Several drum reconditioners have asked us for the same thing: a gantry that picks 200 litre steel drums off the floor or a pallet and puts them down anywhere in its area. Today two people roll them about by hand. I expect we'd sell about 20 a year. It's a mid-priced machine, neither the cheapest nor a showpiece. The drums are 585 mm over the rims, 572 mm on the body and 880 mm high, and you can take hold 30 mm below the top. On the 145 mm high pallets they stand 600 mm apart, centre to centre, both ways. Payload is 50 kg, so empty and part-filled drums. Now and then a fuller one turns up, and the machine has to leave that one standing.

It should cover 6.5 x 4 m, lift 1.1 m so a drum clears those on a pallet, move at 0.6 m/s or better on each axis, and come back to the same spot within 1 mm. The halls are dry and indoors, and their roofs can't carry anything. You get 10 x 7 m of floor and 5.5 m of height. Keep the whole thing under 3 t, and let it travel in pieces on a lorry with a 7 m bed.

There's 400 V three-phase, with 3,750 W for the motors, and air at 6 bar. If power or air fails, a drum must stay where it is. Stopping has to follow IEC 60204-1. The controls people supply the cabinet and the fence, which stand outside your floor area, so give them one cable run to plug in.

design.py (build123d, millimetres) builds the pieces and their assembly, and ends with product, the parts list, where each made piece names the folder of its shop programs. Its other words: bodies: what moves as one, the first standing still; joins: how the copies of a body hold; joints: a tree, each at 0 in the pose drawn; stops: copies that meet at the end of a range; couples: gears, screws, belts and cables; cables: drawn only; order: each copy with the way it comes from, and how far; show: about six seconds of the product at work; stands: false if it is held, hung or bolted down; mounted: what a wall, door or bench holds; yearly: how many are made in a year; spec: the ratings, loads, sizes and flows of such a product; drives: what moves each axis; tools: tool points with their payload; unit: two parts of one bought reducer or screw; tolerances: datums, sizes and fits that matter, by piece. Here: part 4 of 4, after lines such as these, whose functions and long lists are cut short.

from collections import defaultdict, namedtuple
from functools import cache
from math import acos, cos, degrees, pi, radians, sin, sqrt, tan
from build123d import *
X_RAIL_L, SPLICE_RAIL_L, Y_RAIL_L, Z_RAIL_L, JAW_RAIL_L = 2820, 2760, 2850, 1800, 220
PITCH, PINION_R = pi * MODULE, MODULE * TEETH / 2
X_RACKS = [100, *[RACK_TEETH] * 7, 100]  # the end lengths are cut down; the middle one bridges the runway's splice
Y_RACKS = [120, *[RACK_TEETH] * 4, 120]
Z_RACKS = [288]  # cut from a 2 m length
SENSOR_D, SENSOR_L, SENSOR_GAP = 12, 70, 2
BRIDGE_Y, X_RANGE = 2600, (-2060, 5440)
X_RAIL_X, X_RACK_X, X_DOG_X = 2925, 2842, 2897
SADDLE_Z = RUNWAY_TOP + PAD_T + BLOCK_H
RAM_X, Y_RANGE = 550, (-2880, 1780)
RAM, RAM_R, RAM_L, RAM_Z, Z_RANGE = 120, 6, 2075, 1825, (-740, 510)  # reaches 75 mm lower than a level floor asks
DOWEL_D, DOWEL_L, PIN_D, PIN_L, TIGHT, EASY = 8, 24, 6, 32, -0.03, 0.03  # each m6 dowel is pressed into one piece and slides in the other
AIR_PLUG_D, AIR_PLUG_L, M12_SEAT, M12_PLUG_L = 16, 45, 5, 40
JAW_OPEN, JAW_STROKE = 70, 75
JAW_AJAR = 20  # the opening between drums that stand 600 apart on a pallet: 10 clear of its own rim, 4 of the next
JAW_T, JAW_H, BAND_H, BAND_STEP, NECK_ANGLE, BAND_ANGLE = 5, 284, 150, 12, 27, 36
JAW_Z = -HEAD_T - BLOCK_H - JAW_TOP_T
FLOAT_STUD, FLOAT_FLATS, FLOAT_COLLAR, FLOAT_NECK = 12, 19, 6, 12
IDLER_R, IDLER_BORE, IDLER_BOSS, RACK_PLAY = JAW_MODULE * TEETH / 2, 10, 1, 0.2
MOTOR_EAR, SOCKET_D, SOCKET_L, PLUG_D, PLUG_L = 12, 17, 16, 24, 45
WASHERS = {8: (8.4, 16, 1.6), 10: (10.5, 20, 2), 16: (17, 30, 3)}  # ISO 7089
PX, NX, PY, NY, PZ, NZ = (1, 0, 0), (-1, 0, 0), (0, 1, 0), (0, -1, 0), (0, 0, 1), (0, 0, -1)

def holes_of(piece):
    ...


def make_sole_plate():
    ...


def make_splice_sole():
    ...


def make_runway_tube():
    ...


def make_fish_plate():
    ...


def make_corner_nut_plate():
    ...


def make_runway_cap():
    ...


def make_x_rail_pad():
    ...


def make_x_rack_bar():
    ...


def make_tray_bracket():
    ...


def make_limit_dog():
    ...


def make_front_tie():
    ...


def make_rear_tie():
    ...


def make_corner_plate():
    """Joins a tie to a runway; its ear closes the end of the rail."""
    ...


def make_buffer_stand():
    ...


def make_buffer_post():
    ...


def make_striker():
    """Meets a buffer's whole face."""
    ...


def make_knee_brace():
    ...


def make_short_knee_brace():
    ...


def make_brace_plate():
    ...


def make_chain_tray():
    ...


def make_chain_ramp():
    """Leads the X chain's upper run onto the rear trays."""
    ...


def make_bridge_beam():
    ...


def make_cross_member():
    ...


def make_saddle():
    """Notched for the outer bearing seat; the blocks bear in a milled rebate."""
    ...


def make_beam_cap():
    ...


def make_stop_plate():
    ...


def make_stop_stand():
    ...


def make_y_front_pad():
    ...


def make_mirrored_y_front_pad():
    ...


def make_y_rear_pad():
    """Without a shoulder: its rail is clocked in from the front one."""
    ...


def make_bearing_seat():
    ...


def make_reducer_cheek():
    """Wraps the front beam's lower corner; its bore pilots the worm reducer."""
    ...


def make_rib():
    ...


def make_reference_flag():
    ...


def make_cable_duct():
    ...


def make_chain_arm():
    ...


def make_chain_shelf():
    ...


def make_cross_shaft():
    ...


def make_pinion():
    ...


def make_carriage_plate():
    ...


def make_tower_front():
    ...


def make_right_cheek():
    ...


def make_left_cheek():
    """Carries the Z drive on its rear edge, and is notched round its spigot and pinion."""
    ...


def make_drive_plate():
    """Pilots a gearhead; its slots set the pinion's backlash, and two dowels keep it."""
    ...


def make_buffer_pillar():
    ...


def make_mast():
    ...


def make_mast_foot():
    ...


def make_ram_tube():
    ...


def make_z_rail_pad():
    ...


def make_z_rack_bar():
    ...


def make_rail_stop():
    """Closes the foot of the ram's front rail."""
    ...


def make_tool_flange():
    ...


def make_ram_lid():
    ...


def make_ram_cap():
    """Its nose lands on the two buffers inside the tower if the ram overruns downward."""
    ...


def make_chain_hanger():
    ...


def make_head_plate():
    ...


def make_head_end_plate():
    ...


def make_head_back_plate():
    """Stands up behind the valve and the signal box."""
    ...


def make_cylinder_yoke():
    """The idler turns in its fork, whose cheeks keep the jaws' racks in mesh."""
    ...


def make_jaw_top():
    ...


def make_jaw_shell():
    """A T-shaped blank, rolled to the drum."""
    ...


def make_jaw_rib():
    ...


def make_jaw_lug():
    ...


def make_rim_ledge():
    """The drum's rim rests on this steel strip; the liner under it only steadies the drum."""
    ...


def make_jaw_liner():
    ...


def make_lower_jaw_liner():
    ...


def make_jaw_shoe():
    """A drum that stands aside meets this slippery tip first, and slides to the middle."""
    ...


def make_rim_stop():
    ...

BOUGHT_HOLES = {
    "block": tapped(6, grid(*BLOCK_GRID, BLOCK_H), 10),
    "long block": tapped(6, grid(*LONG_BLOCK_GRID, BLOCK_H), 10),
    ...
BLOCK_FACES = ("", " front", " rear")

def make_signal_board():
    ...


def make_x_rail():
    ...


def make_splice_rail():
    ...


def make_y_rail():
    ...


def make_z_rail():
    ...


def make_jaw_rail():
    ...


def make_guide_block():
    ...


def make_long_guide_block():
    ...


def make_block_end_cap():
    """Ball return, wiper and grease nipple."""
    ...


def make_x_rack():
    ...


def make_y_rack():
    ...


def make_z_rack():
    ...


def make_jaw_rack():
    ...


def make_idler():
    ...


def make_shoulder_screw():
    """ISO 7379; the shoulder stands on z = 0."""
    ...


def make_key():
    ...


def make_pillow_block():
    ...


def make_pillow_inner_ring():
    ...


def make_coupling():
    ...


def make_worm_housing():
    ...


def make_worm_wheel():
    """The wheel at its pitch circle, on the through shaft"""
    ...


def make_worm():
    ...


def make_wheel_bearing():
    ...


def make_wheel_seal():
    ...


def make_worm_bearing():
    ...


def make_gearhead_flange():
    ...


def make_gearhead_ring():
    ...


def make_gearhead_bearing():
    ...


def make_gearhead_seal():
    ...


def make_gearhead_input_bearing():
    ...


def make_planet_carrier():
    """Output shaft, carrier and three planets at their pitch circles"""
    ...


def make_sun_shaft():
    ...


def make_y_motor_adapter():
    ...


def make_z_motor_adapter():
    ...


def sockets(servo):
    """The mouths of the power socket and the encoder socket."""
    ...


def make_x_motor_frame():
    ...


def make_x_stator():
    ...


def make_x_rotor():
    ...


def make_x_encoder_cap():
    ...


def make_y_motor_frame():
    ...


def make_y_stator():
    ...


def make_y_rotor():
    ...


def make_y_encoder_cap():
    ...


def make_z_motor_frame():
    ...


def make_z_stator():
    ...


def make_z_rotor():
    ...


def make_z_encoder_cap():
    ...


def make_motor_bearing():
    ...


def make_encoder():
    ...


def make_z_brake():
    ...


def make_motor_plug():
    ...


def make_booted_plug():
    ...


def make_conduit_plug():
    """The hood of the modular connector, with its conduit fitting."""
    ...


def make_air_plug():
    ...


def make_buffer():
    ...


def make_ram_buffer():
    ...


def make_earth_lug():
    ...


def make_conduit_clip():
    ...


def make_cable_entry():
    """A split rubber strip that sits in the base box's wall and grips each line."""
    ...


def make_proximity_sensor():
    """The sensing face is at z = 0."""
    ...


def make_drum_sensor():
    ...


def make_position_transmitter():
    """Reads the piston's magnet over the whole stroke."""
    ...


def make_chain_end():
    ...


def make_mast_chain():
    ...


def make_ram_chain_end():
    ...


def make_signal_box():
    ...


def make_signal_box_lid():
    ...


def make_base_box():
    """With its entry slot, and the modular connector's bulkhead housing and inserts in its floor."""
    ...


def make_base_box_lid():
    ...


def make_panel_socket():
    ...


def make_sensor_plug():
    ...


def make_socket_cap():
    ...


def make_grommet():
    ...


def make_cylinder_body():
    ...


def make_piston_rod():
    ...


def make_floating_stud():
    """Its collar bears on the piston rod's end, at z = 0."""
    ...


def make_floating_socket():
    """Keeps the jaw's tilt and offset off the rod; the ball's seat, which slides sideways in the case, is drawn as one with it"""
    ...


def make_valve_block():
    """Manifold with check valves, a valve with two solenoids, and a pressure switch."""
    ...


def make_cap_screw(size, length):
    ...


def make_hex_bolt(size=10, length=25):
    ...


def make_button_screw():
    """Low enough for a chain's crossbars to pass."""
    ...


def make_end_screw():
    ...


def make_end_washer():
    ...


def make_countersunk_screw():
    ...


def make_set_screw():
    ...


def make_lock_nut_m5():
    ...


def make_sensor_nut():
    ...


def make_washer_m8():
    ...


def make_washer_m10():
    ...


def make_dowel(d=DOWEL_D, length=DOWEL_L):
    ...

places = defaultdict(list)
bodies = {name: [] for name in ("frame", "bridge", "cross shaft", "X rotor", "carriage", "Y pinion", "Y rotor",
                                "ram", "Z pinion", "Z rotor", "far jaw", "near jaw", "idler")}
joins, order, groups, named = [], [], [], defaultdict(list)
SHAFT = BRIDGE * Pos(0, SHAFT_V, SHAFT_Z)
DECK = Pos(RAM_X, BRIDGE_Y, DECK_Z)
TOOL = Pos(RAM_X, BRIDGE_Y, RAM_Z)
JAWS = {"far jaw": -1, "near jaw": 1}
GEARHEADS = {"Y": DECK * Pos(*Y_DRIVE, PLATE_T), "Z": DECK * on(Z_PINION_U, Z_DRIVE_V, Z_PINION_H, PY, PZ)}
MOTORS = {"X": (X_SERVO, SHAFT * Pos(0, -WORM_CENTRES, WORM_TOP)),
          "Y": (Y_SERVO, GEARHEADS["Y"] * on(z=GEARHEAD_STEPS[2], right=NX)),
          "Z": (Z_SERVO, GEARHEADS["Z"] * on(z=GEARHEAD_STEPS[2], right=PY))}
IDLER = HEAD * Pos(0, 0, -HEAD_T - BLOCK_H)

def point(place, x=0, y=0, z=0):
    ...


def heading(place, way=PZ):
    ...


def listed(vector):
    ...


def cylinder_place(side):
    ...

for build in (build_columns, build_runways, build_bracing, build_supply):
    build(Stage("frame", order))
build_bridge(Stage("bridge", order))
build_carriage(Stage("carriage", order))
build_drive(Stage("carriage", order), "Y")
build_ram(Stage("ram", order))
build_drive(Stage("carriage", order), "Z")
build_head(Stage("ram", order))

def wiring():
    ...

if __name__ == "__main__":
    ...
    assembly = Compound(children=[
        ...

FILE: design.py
        *[place * make_runway_cap() for place in places["Runway cap"]],  # Runway cap
        *[place * make_sole_plate() for place in places["Sole plate"]],  # Sole plate
        *[place * make_splice_sole() for place in places["Splice sole"]],  # Splice sole
        *[place * make_buffer_post() for place in places["Buffer post"]],  # Buffer post
        *[place * make_x_rail_pad() for place in places["X rail pad"]],  # X rail pad
        *[place * make_x_rack_bar() for place in places["X rack bar"]],  # X rack bar
        *[place * make_runway_tube() for place in places["Runway tube"]],  # Runway tube
        *[place * make_limit_dog() for place in places["Limit dog"]],  # Limit dog
        *[place * make_tray_bracket() for place in places["Tray bracket"]],  # Tray bracket
        *[place * make_fish_plate() for place in places["Fish plate"]],  # Fish plate
        *[place * make_x_rail() for place in places["X rail"]],  # X rail
        *[place * make_x_rack() for place in places["X rack"]],  # X rack
        *[place * make_guide_block() for place in places["Guide block"]],  # Guide block
        *[place * make_block_end_cap() for place in places["Block end cap"]],  # Block end cap
        *[place * make_buffer() for place in places["Buffer"]],  # Buffer
        *[place * make_front_tie() for place in places["Front tie"]],  # Front tie
        *[place * make_corner_nut_plate() for place in places["Corner nut plate"]],  # Corner nut plate
        *[place * make_corner_plate() for place in places["Corner plate"]],  # Corner plate
        *[place * make_rear_tie() for place in places["Rear tie"]],  # Rear tie
        *[place * make_buffer_stand() for place in places["Buffer stand"]],  # Buffer stand
        *[place * make_knee_brace() for place in places["Knee brace"]],  # Knee brace
        *[place * make_brace_plate() for place in places["Brace plate"]],  # Brace plate
        *[place * make_hex_bolt() for place in places["Hex bolt"]],  # Hex bolt
        *[place * make_short_knee_brace() for place in places["Short knee brace"]],  # Short knee brace
        *[place * make_chain_tray() for place in places["Chain tray"]],  # Chain tray
        *[place * make_button_screw() for place in places["Button screw"]],  # Button screw
        *[place * make_chain_end() for place in places["Chain end"]],  # Chain end
        *[place * make_base_box() for place in places["Base box"]],  # Base box
        *[place * make_cable_entry() for place in places["Cable entry"]],  # Cable entry
        *[place * make_earth_lug() for place in places["Earth lug"]],  # Earth lug
        *[place * make_base_box_lid() for place in places["Base box lid"]],  # Base box lid
        *[place * make_conduit_clip() for place in places["Conduit clip"]],  # Conduit clip
        *[place * make_conduit_plug() for place in places["Conduit plug"]],  # Conduit plug
        *[place * make_bridge_beam() for place in places["Bridge beam"]],  # Bridge beam
        *[place * make_cross_member() for place in places["Cross member"]],  # Cross member
        *[place * make_beam_cap() for place in places["Beam cap"]],  # Beam cap
        *[place * make_saddle() for place in places["Saddle"]],  # Saddle
        *[place * make_striker() for place in places["Striker"]],  # Striker
        *[place * make_bearing_seat() for place in places["Bearing seat"]],  # Bearing seat
        *[place * make_y_front_pad() for place in places["Y front pad"]],  # Y front pad
        *[place * make_mirrored_y_front_pad() for place in places["Mirrored Y front pad"]],  # Mirrored Y front pad
        *[place * make_y_rear_pad() for place in places["Y rear pad"]],  # Y rear pad
        *[place * make_reducer_cheek() for place in places["Reducer cheek"]],  # Reducer cheek
        *[place * make_rib() for place in places["Rib"]],  # Rib
        *[place * make_reference_flag() for place in places["Reference flag"]],  # Reference flag
        *[place * make_proximity_sensor() for place in places["Proximity sensor"]],  # Proximity sensor
        *[place * make_sensor_nut() for place in places["Sensor nut"]],  # Sensor nut
        *[place * make_y_rail() for place in places["Y rail"]],  # Y rail
        *[place * make_y_rack() for place in places["Y rack"]],  # Y rack
        *[place * make_long_guide_block() for place in places["Long guide block"]],  # Long guide block
        *[place * make_stop_plate() for place in places["Stop plate"]],  # Stop plate
        *[place * make_worm_wheel() for place in places["Worm wheel"]],  # Worm wheel
        *[place * make_worm() for place in places["Worm"]],  # Worm
        *[place * make_worm_housing() for place in places["Worm housing"]],  # Worm housing
        *[place * make_wheel_bearing() for place in places["Wheel bearing"]],  # Wheel bearing
        *[place * make_wheel_seal() for place in places["Wheel seal"]],  # Wheel seal
        *[place * make_worm_bearing() for place in places["Worm bearing"]],  # Worm bearing
        *[place * make_cross_shaft() for place in places["Cross shaft"]],  # Cross shaft
        *[place * make_pillow_block() for place in places["Pillow block"]],  # Pillow block
        *[place * make_pillow_inner_ring() for place in places["Pillow inner ring"]],  # Pillow inner ring
        *[place * make_set_screw() for place in places["Set screw"]],  # Set screw
        *[place * make_key() for place in places["Key"]],  # Key
        *[place * make_pinion() for place in places["Pinion"]],  # Pinion
        *[place * make_coupling() for place in places["Coupling"]],  # Coupling
        *[place * make_washer_m10() for place in places["Washer M10"]],  # Washer M10
        *[place * make_x_motor_frame() for place in places["X motor frame"]],  # X motor frame
        *[place * make_x_stator() for place in places["X stator"]],  # X stator
        *[place * make_motor_bearing() for place in places["X motor bearing"]],  # X motor bearing
        *[place * make_encoder() for place in places["X encoder"]],  # X encoder
        *[place * make_x_encoder_cap() for place in places["X encoder cap"]],  # X encoder cap
        *[place * make_x_rotor() for place in places["X rotor"]],  # X rotor
        *[place * make_booted_plug() for place in places["Booted plug"]],  # Booted plug
        *[place * make_motor_plug() for place in places["Motor plug"]],  # Motor plug
        *[place * make_cable_duct() for place in places["Cable duct"]],  # Cable duct
        *[place * make_chain_shelf() for place in places["Chain shelf"]],  # Chain shelf
        *[place * make_carriage_plate() for place in places["Carriage plate"]],  # Carriage plate
        *[place * make_tower_front() for place in places["Tower front"]],  # Tower front
        *[place * make_right_cheek() for place in places["Right cheek"]],  # Right cheek
        *[place * make_left_cheek() for place in places["Left cheek"]],  # Left cheek
        *[place * make_buffer_pillar() for place in places["Buffer pillar"]],  # Buffer pillar
        *[place * make_ram_buffer() for place in places["Ram buffer"]],  # Ram buffer
        *[place * make_signal_box() for place in places["Signal box"]],  # Signal box
        *[place * make_panel_socket() for place in places["Panel socket"]],  # Panel socket
        *[place * make_sensor_plug() for place in places["Sensor plug"]],  # Sensor plug
        *[place * make_socket_cap() for place in places["Socket cap"]],  # Socket cap
        *[place * make_signal_board() for place in places["Signal board"]],  # Signal board
        *[place * make_signal_box_lid() for place in places["Signal box lid"]],  # Signal box lid
        *[place * make_chain_arm() for place in places["Chain arm"]],  # Chain arm
        *[place * make_mast_foot() for place in places["Mast foot"]],  # Mast foot
        *[place * make_mast() for place in places["Mast"]],  # Mast
        *[place * make_mast_chain() for place in places["Mast chain"]],  # Mast chain
        *[place * make_lock_nut_m5() for place in places["Lock nut M5"]],  # Lock nut M5
        *[place * make_sun_shaft() for place in places["Sun shaft"]],  # Sun shaft
        *[place * make_planet_carrier() for place in places["Planet carrier"]],  # Planet carrier
        *[place * make_gearhead_flange() for place in places["Gearhead flange"]],  # Gearhead flange
        *[place * make_gearhead_ring() for place in places["Gearhead ring"]],  # Gearhead ring
        *[place * make_y_motor_adapter() for place in places["Y motor adapter"]],  # Y motor adapter
        *[place * make_gearhead_seal() for place in places["Gearhead seal"]],  # Gearhead seal
        *[place * make_gearhead_bearing() for place in places["Gearhead bearing"]],  # Gearhead bearing
        *[place * make_gearhead_input_bearing() for place in places["Gearhead input bearing"]],  # Gearhead input bearing
        *[place * make_drive_plate() for place in places["Drive plate"]],  # Drive plate
        *[place * make_washer_m8() for place in places["Washer M8"]],  # Washer M8
        *[place * make_y_motor_frame() for place in places["Y motor frame"]],  # Y motor frame
        *[place * make_y_stator() for place in places["Y stator"]],  # Y stator
        *[place * make_motor_bearing() for place in places["Y motor bearing"]],  # Y motor bearing
        *[place * make_encoder() for place in places["Y encoder"]],  # Y encoder
        *[place * make_y_encoder_cap() for place in places["Y encoder cap"]],  # Y encoder cap
        *[place * make_y_rotor() for place in places["Y rotor"]],  # Y rotor
        *[place * make_ram_tube() for place in places["Ram tube"]],  # Ram tube
        *[place * make_tool_flange() for place in places["Tool flange"]],  # Tool flange
        *[place * make_ram_lid() for place in places["Ram lid"]],  # Ram lid
        *[place * make_z_rail_pad() for place in places["Z rail pad"]],  # Z rail pad
        *[place * make_z_rack_bar() for place in places["Z rack bar"]],  # Z rack bar
        *[place * make_z_rail() for place in places["Z rail"]],  # Z rail
        *[place * make_z_rack() for place in places["Z rack"]],  # Z rack
        *[place * make_grommet() for place in places["Grommet"]],  # Grommet
        *[place * make_ram_cap() for place in places["Ram cap"]],  # Ram cap
        *[place * make_chain_hanger() for place in places["Chain hanger"]],  # Chain hanger
        *[place * make_ram_chain_end() for place in places["Ram chain end"]],  # Ram chain end
        *[place * make_z_motor_adapter() for place in places["Z motor adapter"]],  # Z motor adapter
        *[place * make_z_motor_frame() for place in places["Z motor frame"]],  # Z motor frame
        *[place * make_z_stator() for place in places["Z stator"]],  # Z stator
        *[place * make_motor_bearing() for place in places["Z motor bearing"]],  # Z motor bearing
        *[place * make_encoder() for place in places["Z encoder"]],  # Z encoder
        *[place * make_z_encoder_cap() for place in places["Z encoder cap"]],  # Z encoder cap
        *[place * make_z_brake() for place in places["Z brake"]],  # Z brake
        *[place * make_z_rotor() for place in places["Z rotor"]],  # Z rotor
        *[place * make_head_plate() for place in places["Head plate"]],  # Head plate
        *[place * make_dowel() for place in places["Dowel"]],  # Dowel
        *[place * make_cylinder_yoke() for place in places["Cylinder yoke"]],  # Cylinder yoke
        *[place * make_cylinder_body() for place in places["Cylinder body"]],  # Cylinder body
        *[place * make_piston_rod() for place in places["Piston rod"]],  # Piston rod
        *[place * make_floating_stud() for place in places["Floating stud"]],  # Floating stud
        *[place * make_floating_socket() for place in places["Floating socket"]],  # Floating socket
        *[place * make_jaw_rail() for place in places["Jaw rail"]],  # Jaw rail
        *[place * make_jaw_top() for place in places["Jaw top"]],  # Jaw top
        *[place * make_jaw_lug() for place in places["Jaw lug"]],  # Jaw lug
        *[place * make_jaw_shell() for place in places["Jaw shell"]],  # Jaw shell
        *[place * make_jaw_rib() for place in places["Jaw rib"]],  # Jaw rib
        *[place * make_jaw_liner() for place in places["Jaw liner"]],  # Jaw liner
        *[place * make_rim_stop() for place in places["Rim stop"]],  # Rim stop
        *[place * make_head_end_plate() for place in places["Head end plate"]],  # Head end plate
        *[place * make_drum_sensor() for place in places["Drum sensor"]],  # Drum sensor
        *[place * make_valve_block() for place in places["Valve block"]],  # Valve block
        *[place * make_head_back_plate() for place in places["Head back plate"]],  # Head back plate
        *[place * make_rim_ledge() for place in places["Rim ledge"]],  # Rim ledge
        *[place * make_lower_jaw_liner() for place in places["Lower jaw liner"]],  # Lower jaw liner
        *[place * make_jaw_shoe() for place in places["Jaw shoe"]],  # Jaw shoe
        *[place * make_countersunk_screw() for place in places["Countersunk screw"]],  # Countersunk screw
        *[place * make_jaw_rack() for place in places["Jaw rack"]],  # Jaw rack
        *[place * make_idler() for place in places["Idler"]],  # Idler
        *[place * make_shoulder_screw() for place in places["Shoulder screw"]],  # Shoulder screw
        *[place * make_position_transmitter() for place in places["Position transmitter"]],  # Position transmitter
        *[place * make_splice_rail() for place in places["Splice rail"]],  # Splice rail

        *[place * make_chain_ramp() for place in places["Chain ramp"]],  # Chain ramp
        *[place * make_air_plug() for place in places["Air plug"]],  # Air plug
        *[place * make_stop_stand() for place in places["Stop stand"]],  # Stop stand
        *[place * make_rail_stop() for place in places["Rail stop"]],  # Rail stop
        *[place * make_end_washer() for place in places["End washer"]],  # End washer
        *[place * make_end_screw() for place in places["End screw"]],  # End screw
        *[place * make_dowel(PIN_D, PIN_L) for place in places["Long dowel"]],  # Long dowel
        *[place * make_hex_bolt(16, 80) for place in places["Ram lock screw"]],  # Ram lock screw
        *[place * make_cap_screw(3, 8) for place in places["Cap screw M3x8"]],  # Cap screw M3x8
        *[place * make_cap_screw(3, 16) for place in places["Cap screw M3x16"]],  # Cap screw M3x16
        *[place * make_cap_screw(4, 10) for place in places["Cap screw M4x10"]],  # Cap screw M4x10
        *[place * make_cap_screw(4, 12) for place in places["Cap screw M4x12"]],  # Cap screw M4x12
        *[place * make_cap_screw(4, 40) for place in places["Cap screw M4x40"]],  # Cap screw M4x40
        *[place * make_cap_screw(5, 8) for place in places["Cap screw M5x8"]],  # Cap screw M5x8
        *[place * make_cap_screw(5, 10) for place in places["Cap screw M5x10"]],  # Cap screw M5x10
        *[place * make_cap_screw(5, 12) for place in places["Cap screw M5x12"]],  # Cap screw M5x12
        *[place * make_cap_screw(5, 16) for place in places["Cap screw M5x16"]],  # Cap screw M5x16
        *[place * make_cap_screw(5, 20) for place in places["Cap screw M5x20"]],  # Cap screw M5x20
        *[place * make_cap_screw(6, 12) for place in places["Cap screw M6x12"]],  # Cap screw M6x12
        *[place * make_cap_screw(6, 16) for place in places["Cap screw M6x16"]],  # Cap screw M6x16
        *[place * make_cap_screw(6, 20) for place in places["Cap screw M6x20"]],  # Cap screw M6x20
        *[place * make_cap_screw(6, 25) for place in places["Cap screw M6x25"]],  # Cap screw M6x25
        *[place * make_cap_screw(6, 40) for place in places["Cap screw M6x40"]],  # Cap screw M6x40
        *[place * make_cap_screw(6, 130) for place in places["Cap screw M6x130"]],  # Cap screw M6x130
        *[place * make_cap_screw(8, 16) for place in places["Cap screw M8x16"]],  # Cap screw M8x16
        *[place * make_cap_screw(8, 20) for place in places["Cap screw M8x20"]],  # Cap screw M8x20
        *[place * make_cap_screw(8, 25) for place in places["Cap screw M8x25"]],  # Cap screw M8x25
        *[place * make_cap_screw(8, 30) for place in places["Cap screw M8x30"]],  # Cap screw M8x30
        *[place * make_cap_screw(8, 35) for place in places["Cap screw M8x35"]],  # Cap screw M8x35
        *[place * make_cap_screw(10, 25) for place in places["Cap screw M10x25"]],  # Cap screw M10x25
        *[place * make_cap_screw(10, 30) for place in places["Cap screw M10x30"]],  # Cap screw M10x30
        *[place * make_cap_screw(12, 40) for place in places["Cap screw M12x40"]],  # Cap screw M12x40
        *[place * make_cap_screw(16, 35) for place in places["Cap screw M16x35"]],  # Cap screw M16x35
    ])


# The parts list

STEEL, ALUMINIUM = "mild steel S235", "aluminium 6061-T6"
GREY, BLACK, SILVER, BRIGHT, DARK = "#9ba6a7 paint", "#232125 paint", "#c4c6c9 paint", "steel", "blackened steel"


def threads_of(patterns):
    return [{"male": False, "d": h.d, "pitch": h.pitch, "from": listed(p), "to": listed(Vector(p) + Vector(h.along) * h.depth)}
            for h in patterns if h.pitch for p in h.spots]


def made(names, material=STEEL, finish=GREY):
    folders = {name: name.lower().replace(" ", "_") for name in names.split(", ")}
    return {name: {"folder": folder, "material": material, "finish": finish, "threads": threads_of(holes_of(folder))} for name, folder in folders.items()}


def female(*keys):
    return threads_of(map(BOUGHT_HOLES.get, keys))


def male(d, pitch, start, way, length):
    return [{"male": True, "d": d, "pitch": pitch, "from": listed(start), "to": listed(Vector(start) + Vector(way) * length)}]


def bought(name, finish, grams, material="steel", threads=None):
    return {"bought": name, "finish": finish, "material": material, "grams": grams, **({"threads": threads} if threads else {})}


def motor_pieces(axis, name, frame, windings, shaft):
    power, signal = [male(SOCKET_D, 1, (x - 10, y, z), PX, 10) for x, y, z in sockets(MOTORS[axis][0])]
    return {f"{axis} motor frame": bought(name, BLACK, frame, "aluminium", power), f"{axis} stator": bought(name, "copper", windings),
            f"{axis} rotor": bought(name, BRIGHT, shaft), f"{axis} motor bearing": bought(name, BRIGHT, 69),
            f"{axis} encoder": bought(name, "green plastic", 50, "PC"), f"{axis} encoder cap": bought(name, BLACK, 150, "aluminium", signal)}


PILLOW_NAME, CYLINDER_NAME = "pillow block bearing UCP205", "compact air cylinder 50 x 75, double acting, magnetic piston, 6 bar"
FLOAT_NAME = "floating joint M10 for a size 50 compact cylinder, 1 mm offset, 5 degrees, 3.1 kN pull"
WORM_NAME = "servo worm gearbox NMRV063 10:1 with through shaft, 130 N m"
GEARHEAD_NAME = "planetary gearbox size 120, 10:1, 95 N m, long spigot, with taper rollers for 4.5 kN on its shaft"
Z_MOTOR_NAME = "AC servo motor 400 V 1500 W 4.8 N m 3000 rpm, 100 flange, absolute encoder, 24 V brake 10 N m"
pieces = {
    **made("Floor plate, Column flange, Column gusset, Front left column, Front right column, Rear left column, Rear right column"),
    **made("Middle left column, Middle right column, Mirrored runway tube, Fish plate, Buffer stand, Striker"),
    **made("Brace nut plate, Corner nut plate, Splice nut plate", finish=BRIGHT),
    **made("Sole plate, Splice sole, Runway tube, Runway cap, X rail pad, X rack bar, Tray bracket, Limit dog, Front tie, Rear tie, Corner plate"),
    **made("Buffer post, Stop stand, Rail stop, Knee brace, Short knee brace, Brace plate"),
    **made("Bridge beam, Cross member, Saddle, Beam cap, Stop plate, Y front pad, Mirrored Y front pad, Y rear pad, Bearing seat, Reducer cheek, Rib, Reference flag"),
    **made("Chain arm, Chain shelf, Drive plate, Buffer pillar, Mast, Mast foot, Ram tube, Z rail pad, Z rack bar, Tool flange, Ram lid, Ram cap, Chain hanger"),
    **made("Jaw top, Jaw shell, Jaw rib, Jaw lug, Rim ledge", finish=BLACK),
    **made("Carriage plate, Tower front, Right cheek, Left cheek, Head plate, Head end plate, Head back plate", ALUMINIUM),
    **made("Cylinder yoke, Rim stop", ALUMINIUM, BLACK),
    **made("Chain tray, Chain ramp", "galvanised steel DX51D", "zinc steel"),
    **made("Cable duct", "steel DC01", "#9db8cc paint"),
    **made("Cross shaft", "steel C45", BRIGHT),
    **made("Pinion", "case-hardening steel 16MnCr5", DARK),
    **made("Jaw liner, Lower jaw liner", "rubber NBR", "black rubber"),
    **made("Jaw shoe", "acetal (POM)", "black plastic"),
    **made("Signal board", "FR4", "green plastic"),
    # The caps that close the rails' counterbores come with them and are not drawn
    **{f"{axis} rail": bought(f"linear guide rail HGR25 x {length}", BRIGHT, round(3.21 * length))
       for axis, length in (("X", X_RAIL_L), ("Splice", SPLICE_RAIL_L), ("Y", Y_RAIL_L), ("Z", Z_RAIL_L), ("Jaw", JAW_RAIL_L))},
    "Guide block": bought("linear guide block HGH25CA", DARK, 480, threads=female(*["block" + face for face in BLOCK_FACES])),
    "Block end cap": bought("end cap of a size 25 guide block", "#1f8a62 plastic", 15, "acetal (POM)"),
    "Long guide block": bought("linear guide block HGH25HA", DARK, 660, threads=female(*["long block" + face for face in BLOCK_FACES])),
    **{f"{axis} rack": bought(f"hardened and ground rack, module 2, 24 x 24, {sum(run)} teeth in {len(run)} length{'s' * (len(run) > 1)}", DARK, round(4.1 * PITCH * sum(run)))
       for axis, run in (("X", X_RACKS), ("Y", Y_RACKS), ("Z", Z_RACKS))},
    "Jaw rack": bought("hardened rack, module 1.5, 15 x 15, cut to length and drilled", DARK, 525),
    "Idler": bought("hardened spur gear, module 1.5, 24 teeth, with 10 mm sintered bronze bush", DARK, 110),
    "Shoulder screw": bought("shoulder screw ISO 7379, 10 x 16, M8", DARK, 24, threads=male(8, 1.25, (0, 0, 0), NZ, 13)),
    "End washer": bought("extra large washer ISO 7094, 11 x 34 x 3", "zinc steel", 19),
    "Key": bought("parallel key DIN 6885 A 8 x 7 x 32", BRIGHT, 13),
    "Pillow block": bought(PILLOW_NAME, "#2a3034 paint", 660, "cast iron"),
    "Pillow inner ring": bought(PILLOW_NAME, BRIGHT, 150, threads=female("insert")),
    "Coupling": bought("double disc coupling with clamp hubs 25 x 68 x 80, 60 N m, 120 N m peak, 0.35 mm offset", DARK, 1600, threads=female("coupling")),
    "Worm housing": bought(WORM_NAME, SILVER, 3300, "aluminium", female("worm side", "worm motor")),
    "Worm wheel": bought(WORM_NAME, BRIGHT, 2900),
    "Worm": bought(WORM_NAME, BRIGHT, 850, threads=female("worm hub")),
    "Wheel bearing": bought(WORM_NAME, BRIGHT, 200),
    "Wheel seal": bought(WORM_NAME, "black rubber", 4, "rubber NBR"),
    "Worm bearing": bought(WORM_NAME, BRIGHT, 106),
    "Gearhead flange": bought(GEARHEAD_NAME, SILVER, 830, "aluminium", female("gearhead")),
    "Gearhead ring": bought(GEARHEAD_NAME, DARK, 1450),
    "Gearhead bearing": bought(GEARHEAD_NAME, BRIGHT, 200),
    "Gearhead seal": bought(GEARHEAD_NAME, "black rubber", 4, "rubber NBR"),
    "Gearhead input bearing": bought(GEARHEAD_NAME, BRIGHT, 110),
    "Planet carrier": bought(GEARHEAD_NAME, BRIGHT, 1720, threads=female("gearhead shaft")),
    "Sun shaft": bought(GEARHEAD_NAME, BRIGHT, 550, threads=female("sun hub")),
    "Y motor adapter": bought(GEARHEAD_NAME, SILVER, 1300, "aluminium", female("Y adapter")),
    "Z motor adapter": bought(GEARHEAD_NAME, SILVER, 1300, "aluminium", female("Z adapter")),
    **motor_pieces("X", "AC servo motor 400 V 1500 W 4.8 N m 3000 rpm, 130 flange, absolute encoder", 1900, 3200, 1800),
    **motor_pieces("Y", "AC servo motor 400 V 750 W 2.4 N m 3000 rpm, 80 flange, absolute encoder", 750, 1000, 750),
    **motor_pieces("Z", Z_MOTOR_NAME, 1300, 1900, 1400),
    "Z brake": bought(Z_MOTOR_NAME, DARK, 900),
    "Motor plug": bought("keyed M17 servo plug 630 V 14 A", "black plastic", 45, "zinc", female("plug")),
    "Booted plug": bought("keyed M17 servo plug 630 V 14 A with bend relief", "black plastic", 190, "zinc", female("plug")),
    # Seven of its eight modules are used: three shielded ones for the motors and the brake, three for the encoders, and one of 25 contacts for the 24 V lines.
    # Each cable is crimped straight into its own module, with its shield; the earth wires go to the frame's earth terminals.
    "Conduit plug": bought("keyed modular heavy-duty plug, size 32B, 500 V 16 A, screw-locked hood with M40 conduit fitting", GREY, 850, "aluminium"),
    "Air plug": bought("quick coupling nipple for 8 mm air hose", "chrome", 35, "brass"),
    "Buffer": bought("cellular PU buffer 50 x 75, 200 J, with M10 stud", "black rubber", 130, "rubber", male(10, 1.5, (0, 0, 0), NZ, 12)),
    "Ram buffer": bought("cellular PU buffer 40 x 60, 100 J, with M8 stud", "black rubber", 70, "rubber", male(8, 1.25, (0, 0, 0), NZ, 12)),
    "Earth lug": bought("ring terminal M6 for a 4 mm2 earth wire", "copper", 2, "copper"),
    "Conduit clip": bought("conduit holder 42.5 mm", "black plastic", 20, "PA6"),
    "Cable entry": bought("split multi-cable grommet 98 x 16", "black rubber", 10, "rubber"),
    "Proximity sensor": bought("inductive sensor M12, 4 mm, PNP, 24 V", "chrome", 35, "brass", male(SENSOR_D, 1, (0, 0, SENSOR_L), NZ, SENSOR_L)),
    "Drum sensor": bought("diffuse photoelectric sensor M12, 300 mm, PNP, 24 V", "chrome", 35, "brass", male(SENSOR_D, 1, (0, 0, SENSOR_L), NZ, SENSOR_L)),
    "Position transmitter": bought("magnetic cylinder position sensor, 96 mm, 0 to 10 V output, 24 V", "black plastic", 30, "PA6"),
    "Chain end": bought("energy chain 25 x 100, end bracket", "black plastic", 110, "PA6-GF30"),
    "Mast chain": bought("energy chain 25 x 40, fixed run", "black plastic", 730, "PA6-GF30"),
    "Ram chain end": bought("energy chain 25 x 40, end bracket", "black plastic", 65, "PA6-GF30"),
    "Base box": bought("die-cast terminal box 126 x 160 x 75 with size 32B modular socket", GREY, 1400, "aluminium", female("base box", "bulkhead")),
    "Base box lid": bought("terminal box lid 126 x 160 with gasket", GREY, 160, "aluminium"),
    "Signal box": bought("die-cast box 150 x 80 x 42", BLACK, 300, "aluminium", female("box board", "box lid", "box sockets")),
    "Signal box lid": bought("clear box lid 150 x 80 with gasket", "clear", 43, "PC"),
    "Panel socket": bought("M12 panel socket, A-coded, with pigtail: 8 ways for a trunk, else 4", "chrome", 15, "brass",
                           male(12, 1.5, (0, 0, 0), NZ, 8) + male(12, 1, (0, 0, M12_SEAT), PZ, 9)),
    "Sensor plug": bought("M12 cable plug, A-coded: 8 ways for a trunk, else 4", "black plastic", 12, "PA6", female("M12 plug")),
    "Socket cap": bought("screw cap for a spare M12 socket", "black plastic", 2, "PA6", female("M12 plug")),
    "Grommet": bought("rubber grommet 20 x 25", "black rubber", 3, "rubber"),
    "Cylinder body": bought(CYLINDER_NAME, "#3a3a3e paint", 720, "aluminium", female("cylinder side")),
    "Piston rod": bought(CYLINDER_NAME, "chrome", 330, threads=female("rod")),
    "Floating stud": bought(FLOAT_NAME, DARK, 70, threads=male(10, 1.5, (0, 0, 0), NZ, FLOAT_STUD)),
    "Floating socket": bought(FLOAT_NAME, DARK, 260, threads=female("floating socket")),
    "Valve block": bought("5/3 exhaust-centre solenoid valve 24 V 3 W on a manifold with pilot check valves and pressure switch", "black plastic", 850, "aluminium"),
    # Every screw in a tapped hole goes in with medium thread locker, except the ram's lock screw and those of the lids, the hood and the earth lugs.
    **{name: {"bought": "ISO4762 " + name.split()[-1], "finish": DARK} for name in places if name.startswith("Cap screw")},
    "Cap screw M10x30": {"bought": "ISO4762 M10x30", "finish": "zinc steel"},
    "Hex bolt": {"bought": "ISO4017 M10x25", "finish": DARK},
    "Set screw": {"bought": "ISO4026 M6x6"},
    "Button screw": {"bought": "ISO7380 M5x8"},
    "End screw": {"bought": "ISO7380 M10x20"},
    "Countersunk screw": {"bought": "ISO10642 M4x10"},
    "Ram lock screw": {"bought": "ISO4017 M16x80", "finish": "zinc steel"},
    "Lock nut M5": {"bought": "ISO7040 M5"},
    "Sensor nut": {"bought": "ISO4035 M12x1"},
    **{f"Washer M{size}": {"bought": f"ISO7089 M{size}"} for size in WASHERS},
    "Dowel": {"bought": "ISO2338 8x24"},
    "Long dowel": {"bought": "ISO2338 6x32"},
}

RATIO, ROLL = 10, -degrees(1 / PINION_R)  # of each reducer; degrees of a pinion to the millimetre


def slide(name, carrier, rider, at, axis, span):
    return {"name": name, "type": "slide", "on": carrier, "moves": rider, "at": listed(at), "axis": list(axis), "range": list(span)}


def spindle(rider, carrier, place, axis):
    return {"name": rider, "type": "hinge", "on": carrier, "moves": rider, "at": listed(place.position), "axis": list(axis)}


def grip(travel):
    return {"move": {"near jaw": travel}, "seconds": 0.5}


product = {
    "name": "Three-axis servo gantry for steel drums",
    "yearly": 20,
    "pieces": pieces,
    "bodies": bodies,
    "joins": joins,
    # At the trial erection, with the rail seats level and the splice screwed tight, each dowel hole is drilled and reamed to the press size
    # through fish plate, tube wall and nut plate in one pass. With the plate off, a floating reamer eases wall and nut plate to the sliding size.
    # Each fish plate is match-marked and stays with its runway.
    "tolerances": {"together": [["Fish plate", piece] for piece in ("Runway tube", "Mirrored runway tube", "Splice nut plate")]},
    "joints": [
        slide("X", "frame", "bridge", (X_RAIL_X, BRIDGE_Y, SADDLE_Z), PY, X_RANGE),
        slide("Y", "bridge", "carriage", DECK.position, PX, Y_RANGE),
        slide("Z", "carriage", "ram", DECK.position, PZ, Z_RANGE),
        *[slide(jaw, "ram", jaw, cylinder_place(side).position, heading(cylinder_place(side), NZ), (0, JAW_STROKE)) for jaw, side in JAWS.items()],
        spindle("idler", "ram", IDLER, PZ),
        spindle("cross shaft", "bridge", SHAFT, PX),
        spindle("X rotor", "bridge", MOTORS["X"][1], PZ),
        *[spindle(f"{axis} {part}", "carriage", place, heading(place)) for axis, place in GEARHEADS.items() for part in ("pinion", "rotor")],
    ],
    # X, Y and Z end where the controller stops them. The limit sensors trip 5 mm further on, and the buffers stand at 10 mm.
    # An X or Y buffer is pressed home 63 mm past its range; head and reducer clear the frame by 66 mm or more, at any height of the ram.
    # A runaway at full speed brings 240 J to two buffers in X, 80 J to one in Y, and 110 J to the two under the ram's cap.
    # Those two are pressed home 52 mm past the range, with the cap 8 mm above the blocks' grease nipples.
    # They are not sized for a free fall: the brake holds the ram, and the lock screw does while the drive is off.
    "stops": [{"joint": jaw, "at": at, "between": named[jaw]} for jaw in JAWS for at in (0, JAW_STROKE)],
    "couples": [
        *[{"follows": body, "drive": axis, "ratio": ROLL, "between": [named[f"{axis} pinions"][0], f"{axis} rack-1"]}
          for axis, body in (("X", "cross shaft"), ("Y", "Y pinion"), ("Z", "Z pinion"))],
        {"follows": "X rotor", "drive": "cross shaft", "ratio": RATIO, "between": ["Worm-1", "Worm wheel-1"], "unit": True},
        *[{"follows": f"{axis} rotor", "drive": f"{axis} pinion", "ratio": RATIO, "between": named[f"{axis} gearing"], "unit": True} for axis in GEARHEADS],
        {"follows": "idler", "drive": "near jaw", "ratio": degrees(1 / IDLER_R), "between": ["Idler-1", named["jaw racks"][1]]},
        {"follows": "far jaw", "drive": "idler", "ratio": radians(IDLER_R), "between": [named["jaw racks"][0], "Idler-1"]},
    ],
    # Motor torque x 10 x efficiency (worm 0.85, planetary 0.94) over the 24 mm pitch radius; the amplifiers keep the peaks under the reducers' ratings.
    # With 50 kg aboard, X needs 960 N at 1 m/s2, Y 610 N at 2 m/s2, and Z 1440 N to hold and 1820 N at 1.5 m/s2; the Z brake holds 4170 N.
    "drives": [
        {"joint": "X", "by": ["X stator-1", "X rotor-1"], "rated": 1700, "peak": 4500, "speed": 750},
        {"joint": "Y", "by": ["Y stator-1", "Y rotor-1"], "rated": 940, "peak": 2800, "speed": 750},
        {"joint": "Z", "by": ["Z stator-1", "Z rotor-1"], "rated": 1880, "peak": 3900, "speed": 750, "brake": True},
        *[{"joint": jaw, "by": named[jaw], "rated": 980, "peak": 980, "speed": 150} for jaw in JAWS],
    ],
    # An 880 mm drum on a pallet hangs by its rim on the upper ledges (Z = -625). One on a level floor hangs on the lower ones at 850 mm (Z = -665).
    # Those come down to 775 mm (Z = -740), for dips in the floor.
    # The 50 kg cover empty and part-filled drums. Z weighs each by its torque in the first 20 mm of lift, and sets it down again if it is heavier.
    "tools": [{"on": "Head plate-1", "at": listed(point(TOOL, z=JAW_Z - JAW_H + BAND_H / 2)), "payload_kg": 50}],
    # Earth, 4 mm2: from the base box's connector to a lug each on frame, bridge and carriage; ram and head carry only 24 V
    # 400 V servo outputs, with earth and shield:
    #   X amplifier, 4 A rated and 12 A peak: X power, 4 x 1.5 mm2, by the X chain and the duct
    #   Y amplifier, 2 A rated and 6 A peak: Y power, 4 x 1 mm2, by the X and Y chains
    #   Z amplifier, 4 A rated and 12 A peak: Z power, 4 x 1 mm2 with the brake pair, by the X and Y chains
    # 5 V, 0.2 A from each amplifier: X, Y and Z encoder, beside their power cables
    # 24 V, 1 A from the brake relay: the Z brake, which is on without current
    # 24 V, 0.5 A from the I/O supply:
    #   X limit sensors: a lead each to the base box, inputs 1 and 2
    #   Y and Z limit sensors: the carriage's signal board, then carriage signals, inputs 3 to 6
    #   jaws open, drum present and air pressure: the head's signal board, then head signals, inputs 7 to 9
    #   jaw position, 0 to 10 V from the far cylinder: the same way, analogue input 1
    #   the valve's two coils, 0.13 A each: outputs 1 and 2, by head signals, the same board and one three-core lead
    # Air, 6 bar: an 8 mm hose from its own coupling, beside the conduit and by all three chains to the valve block, then a 6 mm hose to each cylinder port
    # With both coils off, the check valves hold the jaws where they are: shut on a drum, or at 50 mm of travel to dip between drums on a pallet.
    # Z lifts only at 68 to 72 mm of jaw travel; jaws that land on the rim read 64 at most, and empty ones 75.
    # Racks and pinions run open overhead, so the gantry works inside a fence, whose gate has a guard lock (24 V, 0.3 A, locked without current).
    # The gate's switch and the stop buttons on cabinet and pendant open a two-channel safety relay with delayed contacts (stop category 1, IEC 60204-1):
    #   at once, each amplifier's quick-stop input: all axes brake under power at 2.5 m/s2, in 0.3 s and 115 mm (X 2100 N, Y 730 N, Z 2070 N)
    #   after 0.35 s, the brake relay: Z brake on; after 0.5 s, both torque-off inputs of each amplifier and the mains contactor; the jaws stay shut
    #   the gate unlocks only after that. On a power cut or an amplifier's fault, its normally closed dynamic-brake relay shorts the motor through resistors.
    "cables": wiring(),
    "order": order,
    "show": [
        {"move": {"X": -600, "Y": -900, "near jaw": JAW_OPEN - JAW_AJAR}, "seconds": 1.6},
        {"move": {"Z": -625}, "seconds": 1.35},
        grip(JAW_OPEN),
        {"move": {"Z": 0}, "seconds": 1.35},
        {"move": {"X": 900, "Y": 900}, "seconds": 2.8},
        {"move": {"Z": -625}, "seconds": 1.35},
        grip(JAW_OPEN - JAW_AJAR),
        {"move": {"Z": 0}, "seconds": 1.35},
        grip(0),
    ],
    "stands": False,
    "mounted": named["floor"],  # by four M16 anchors and grout each, which are not drawn
    "spec": {"grams": 2400000, "volts": 400, "watts": 3750},
}
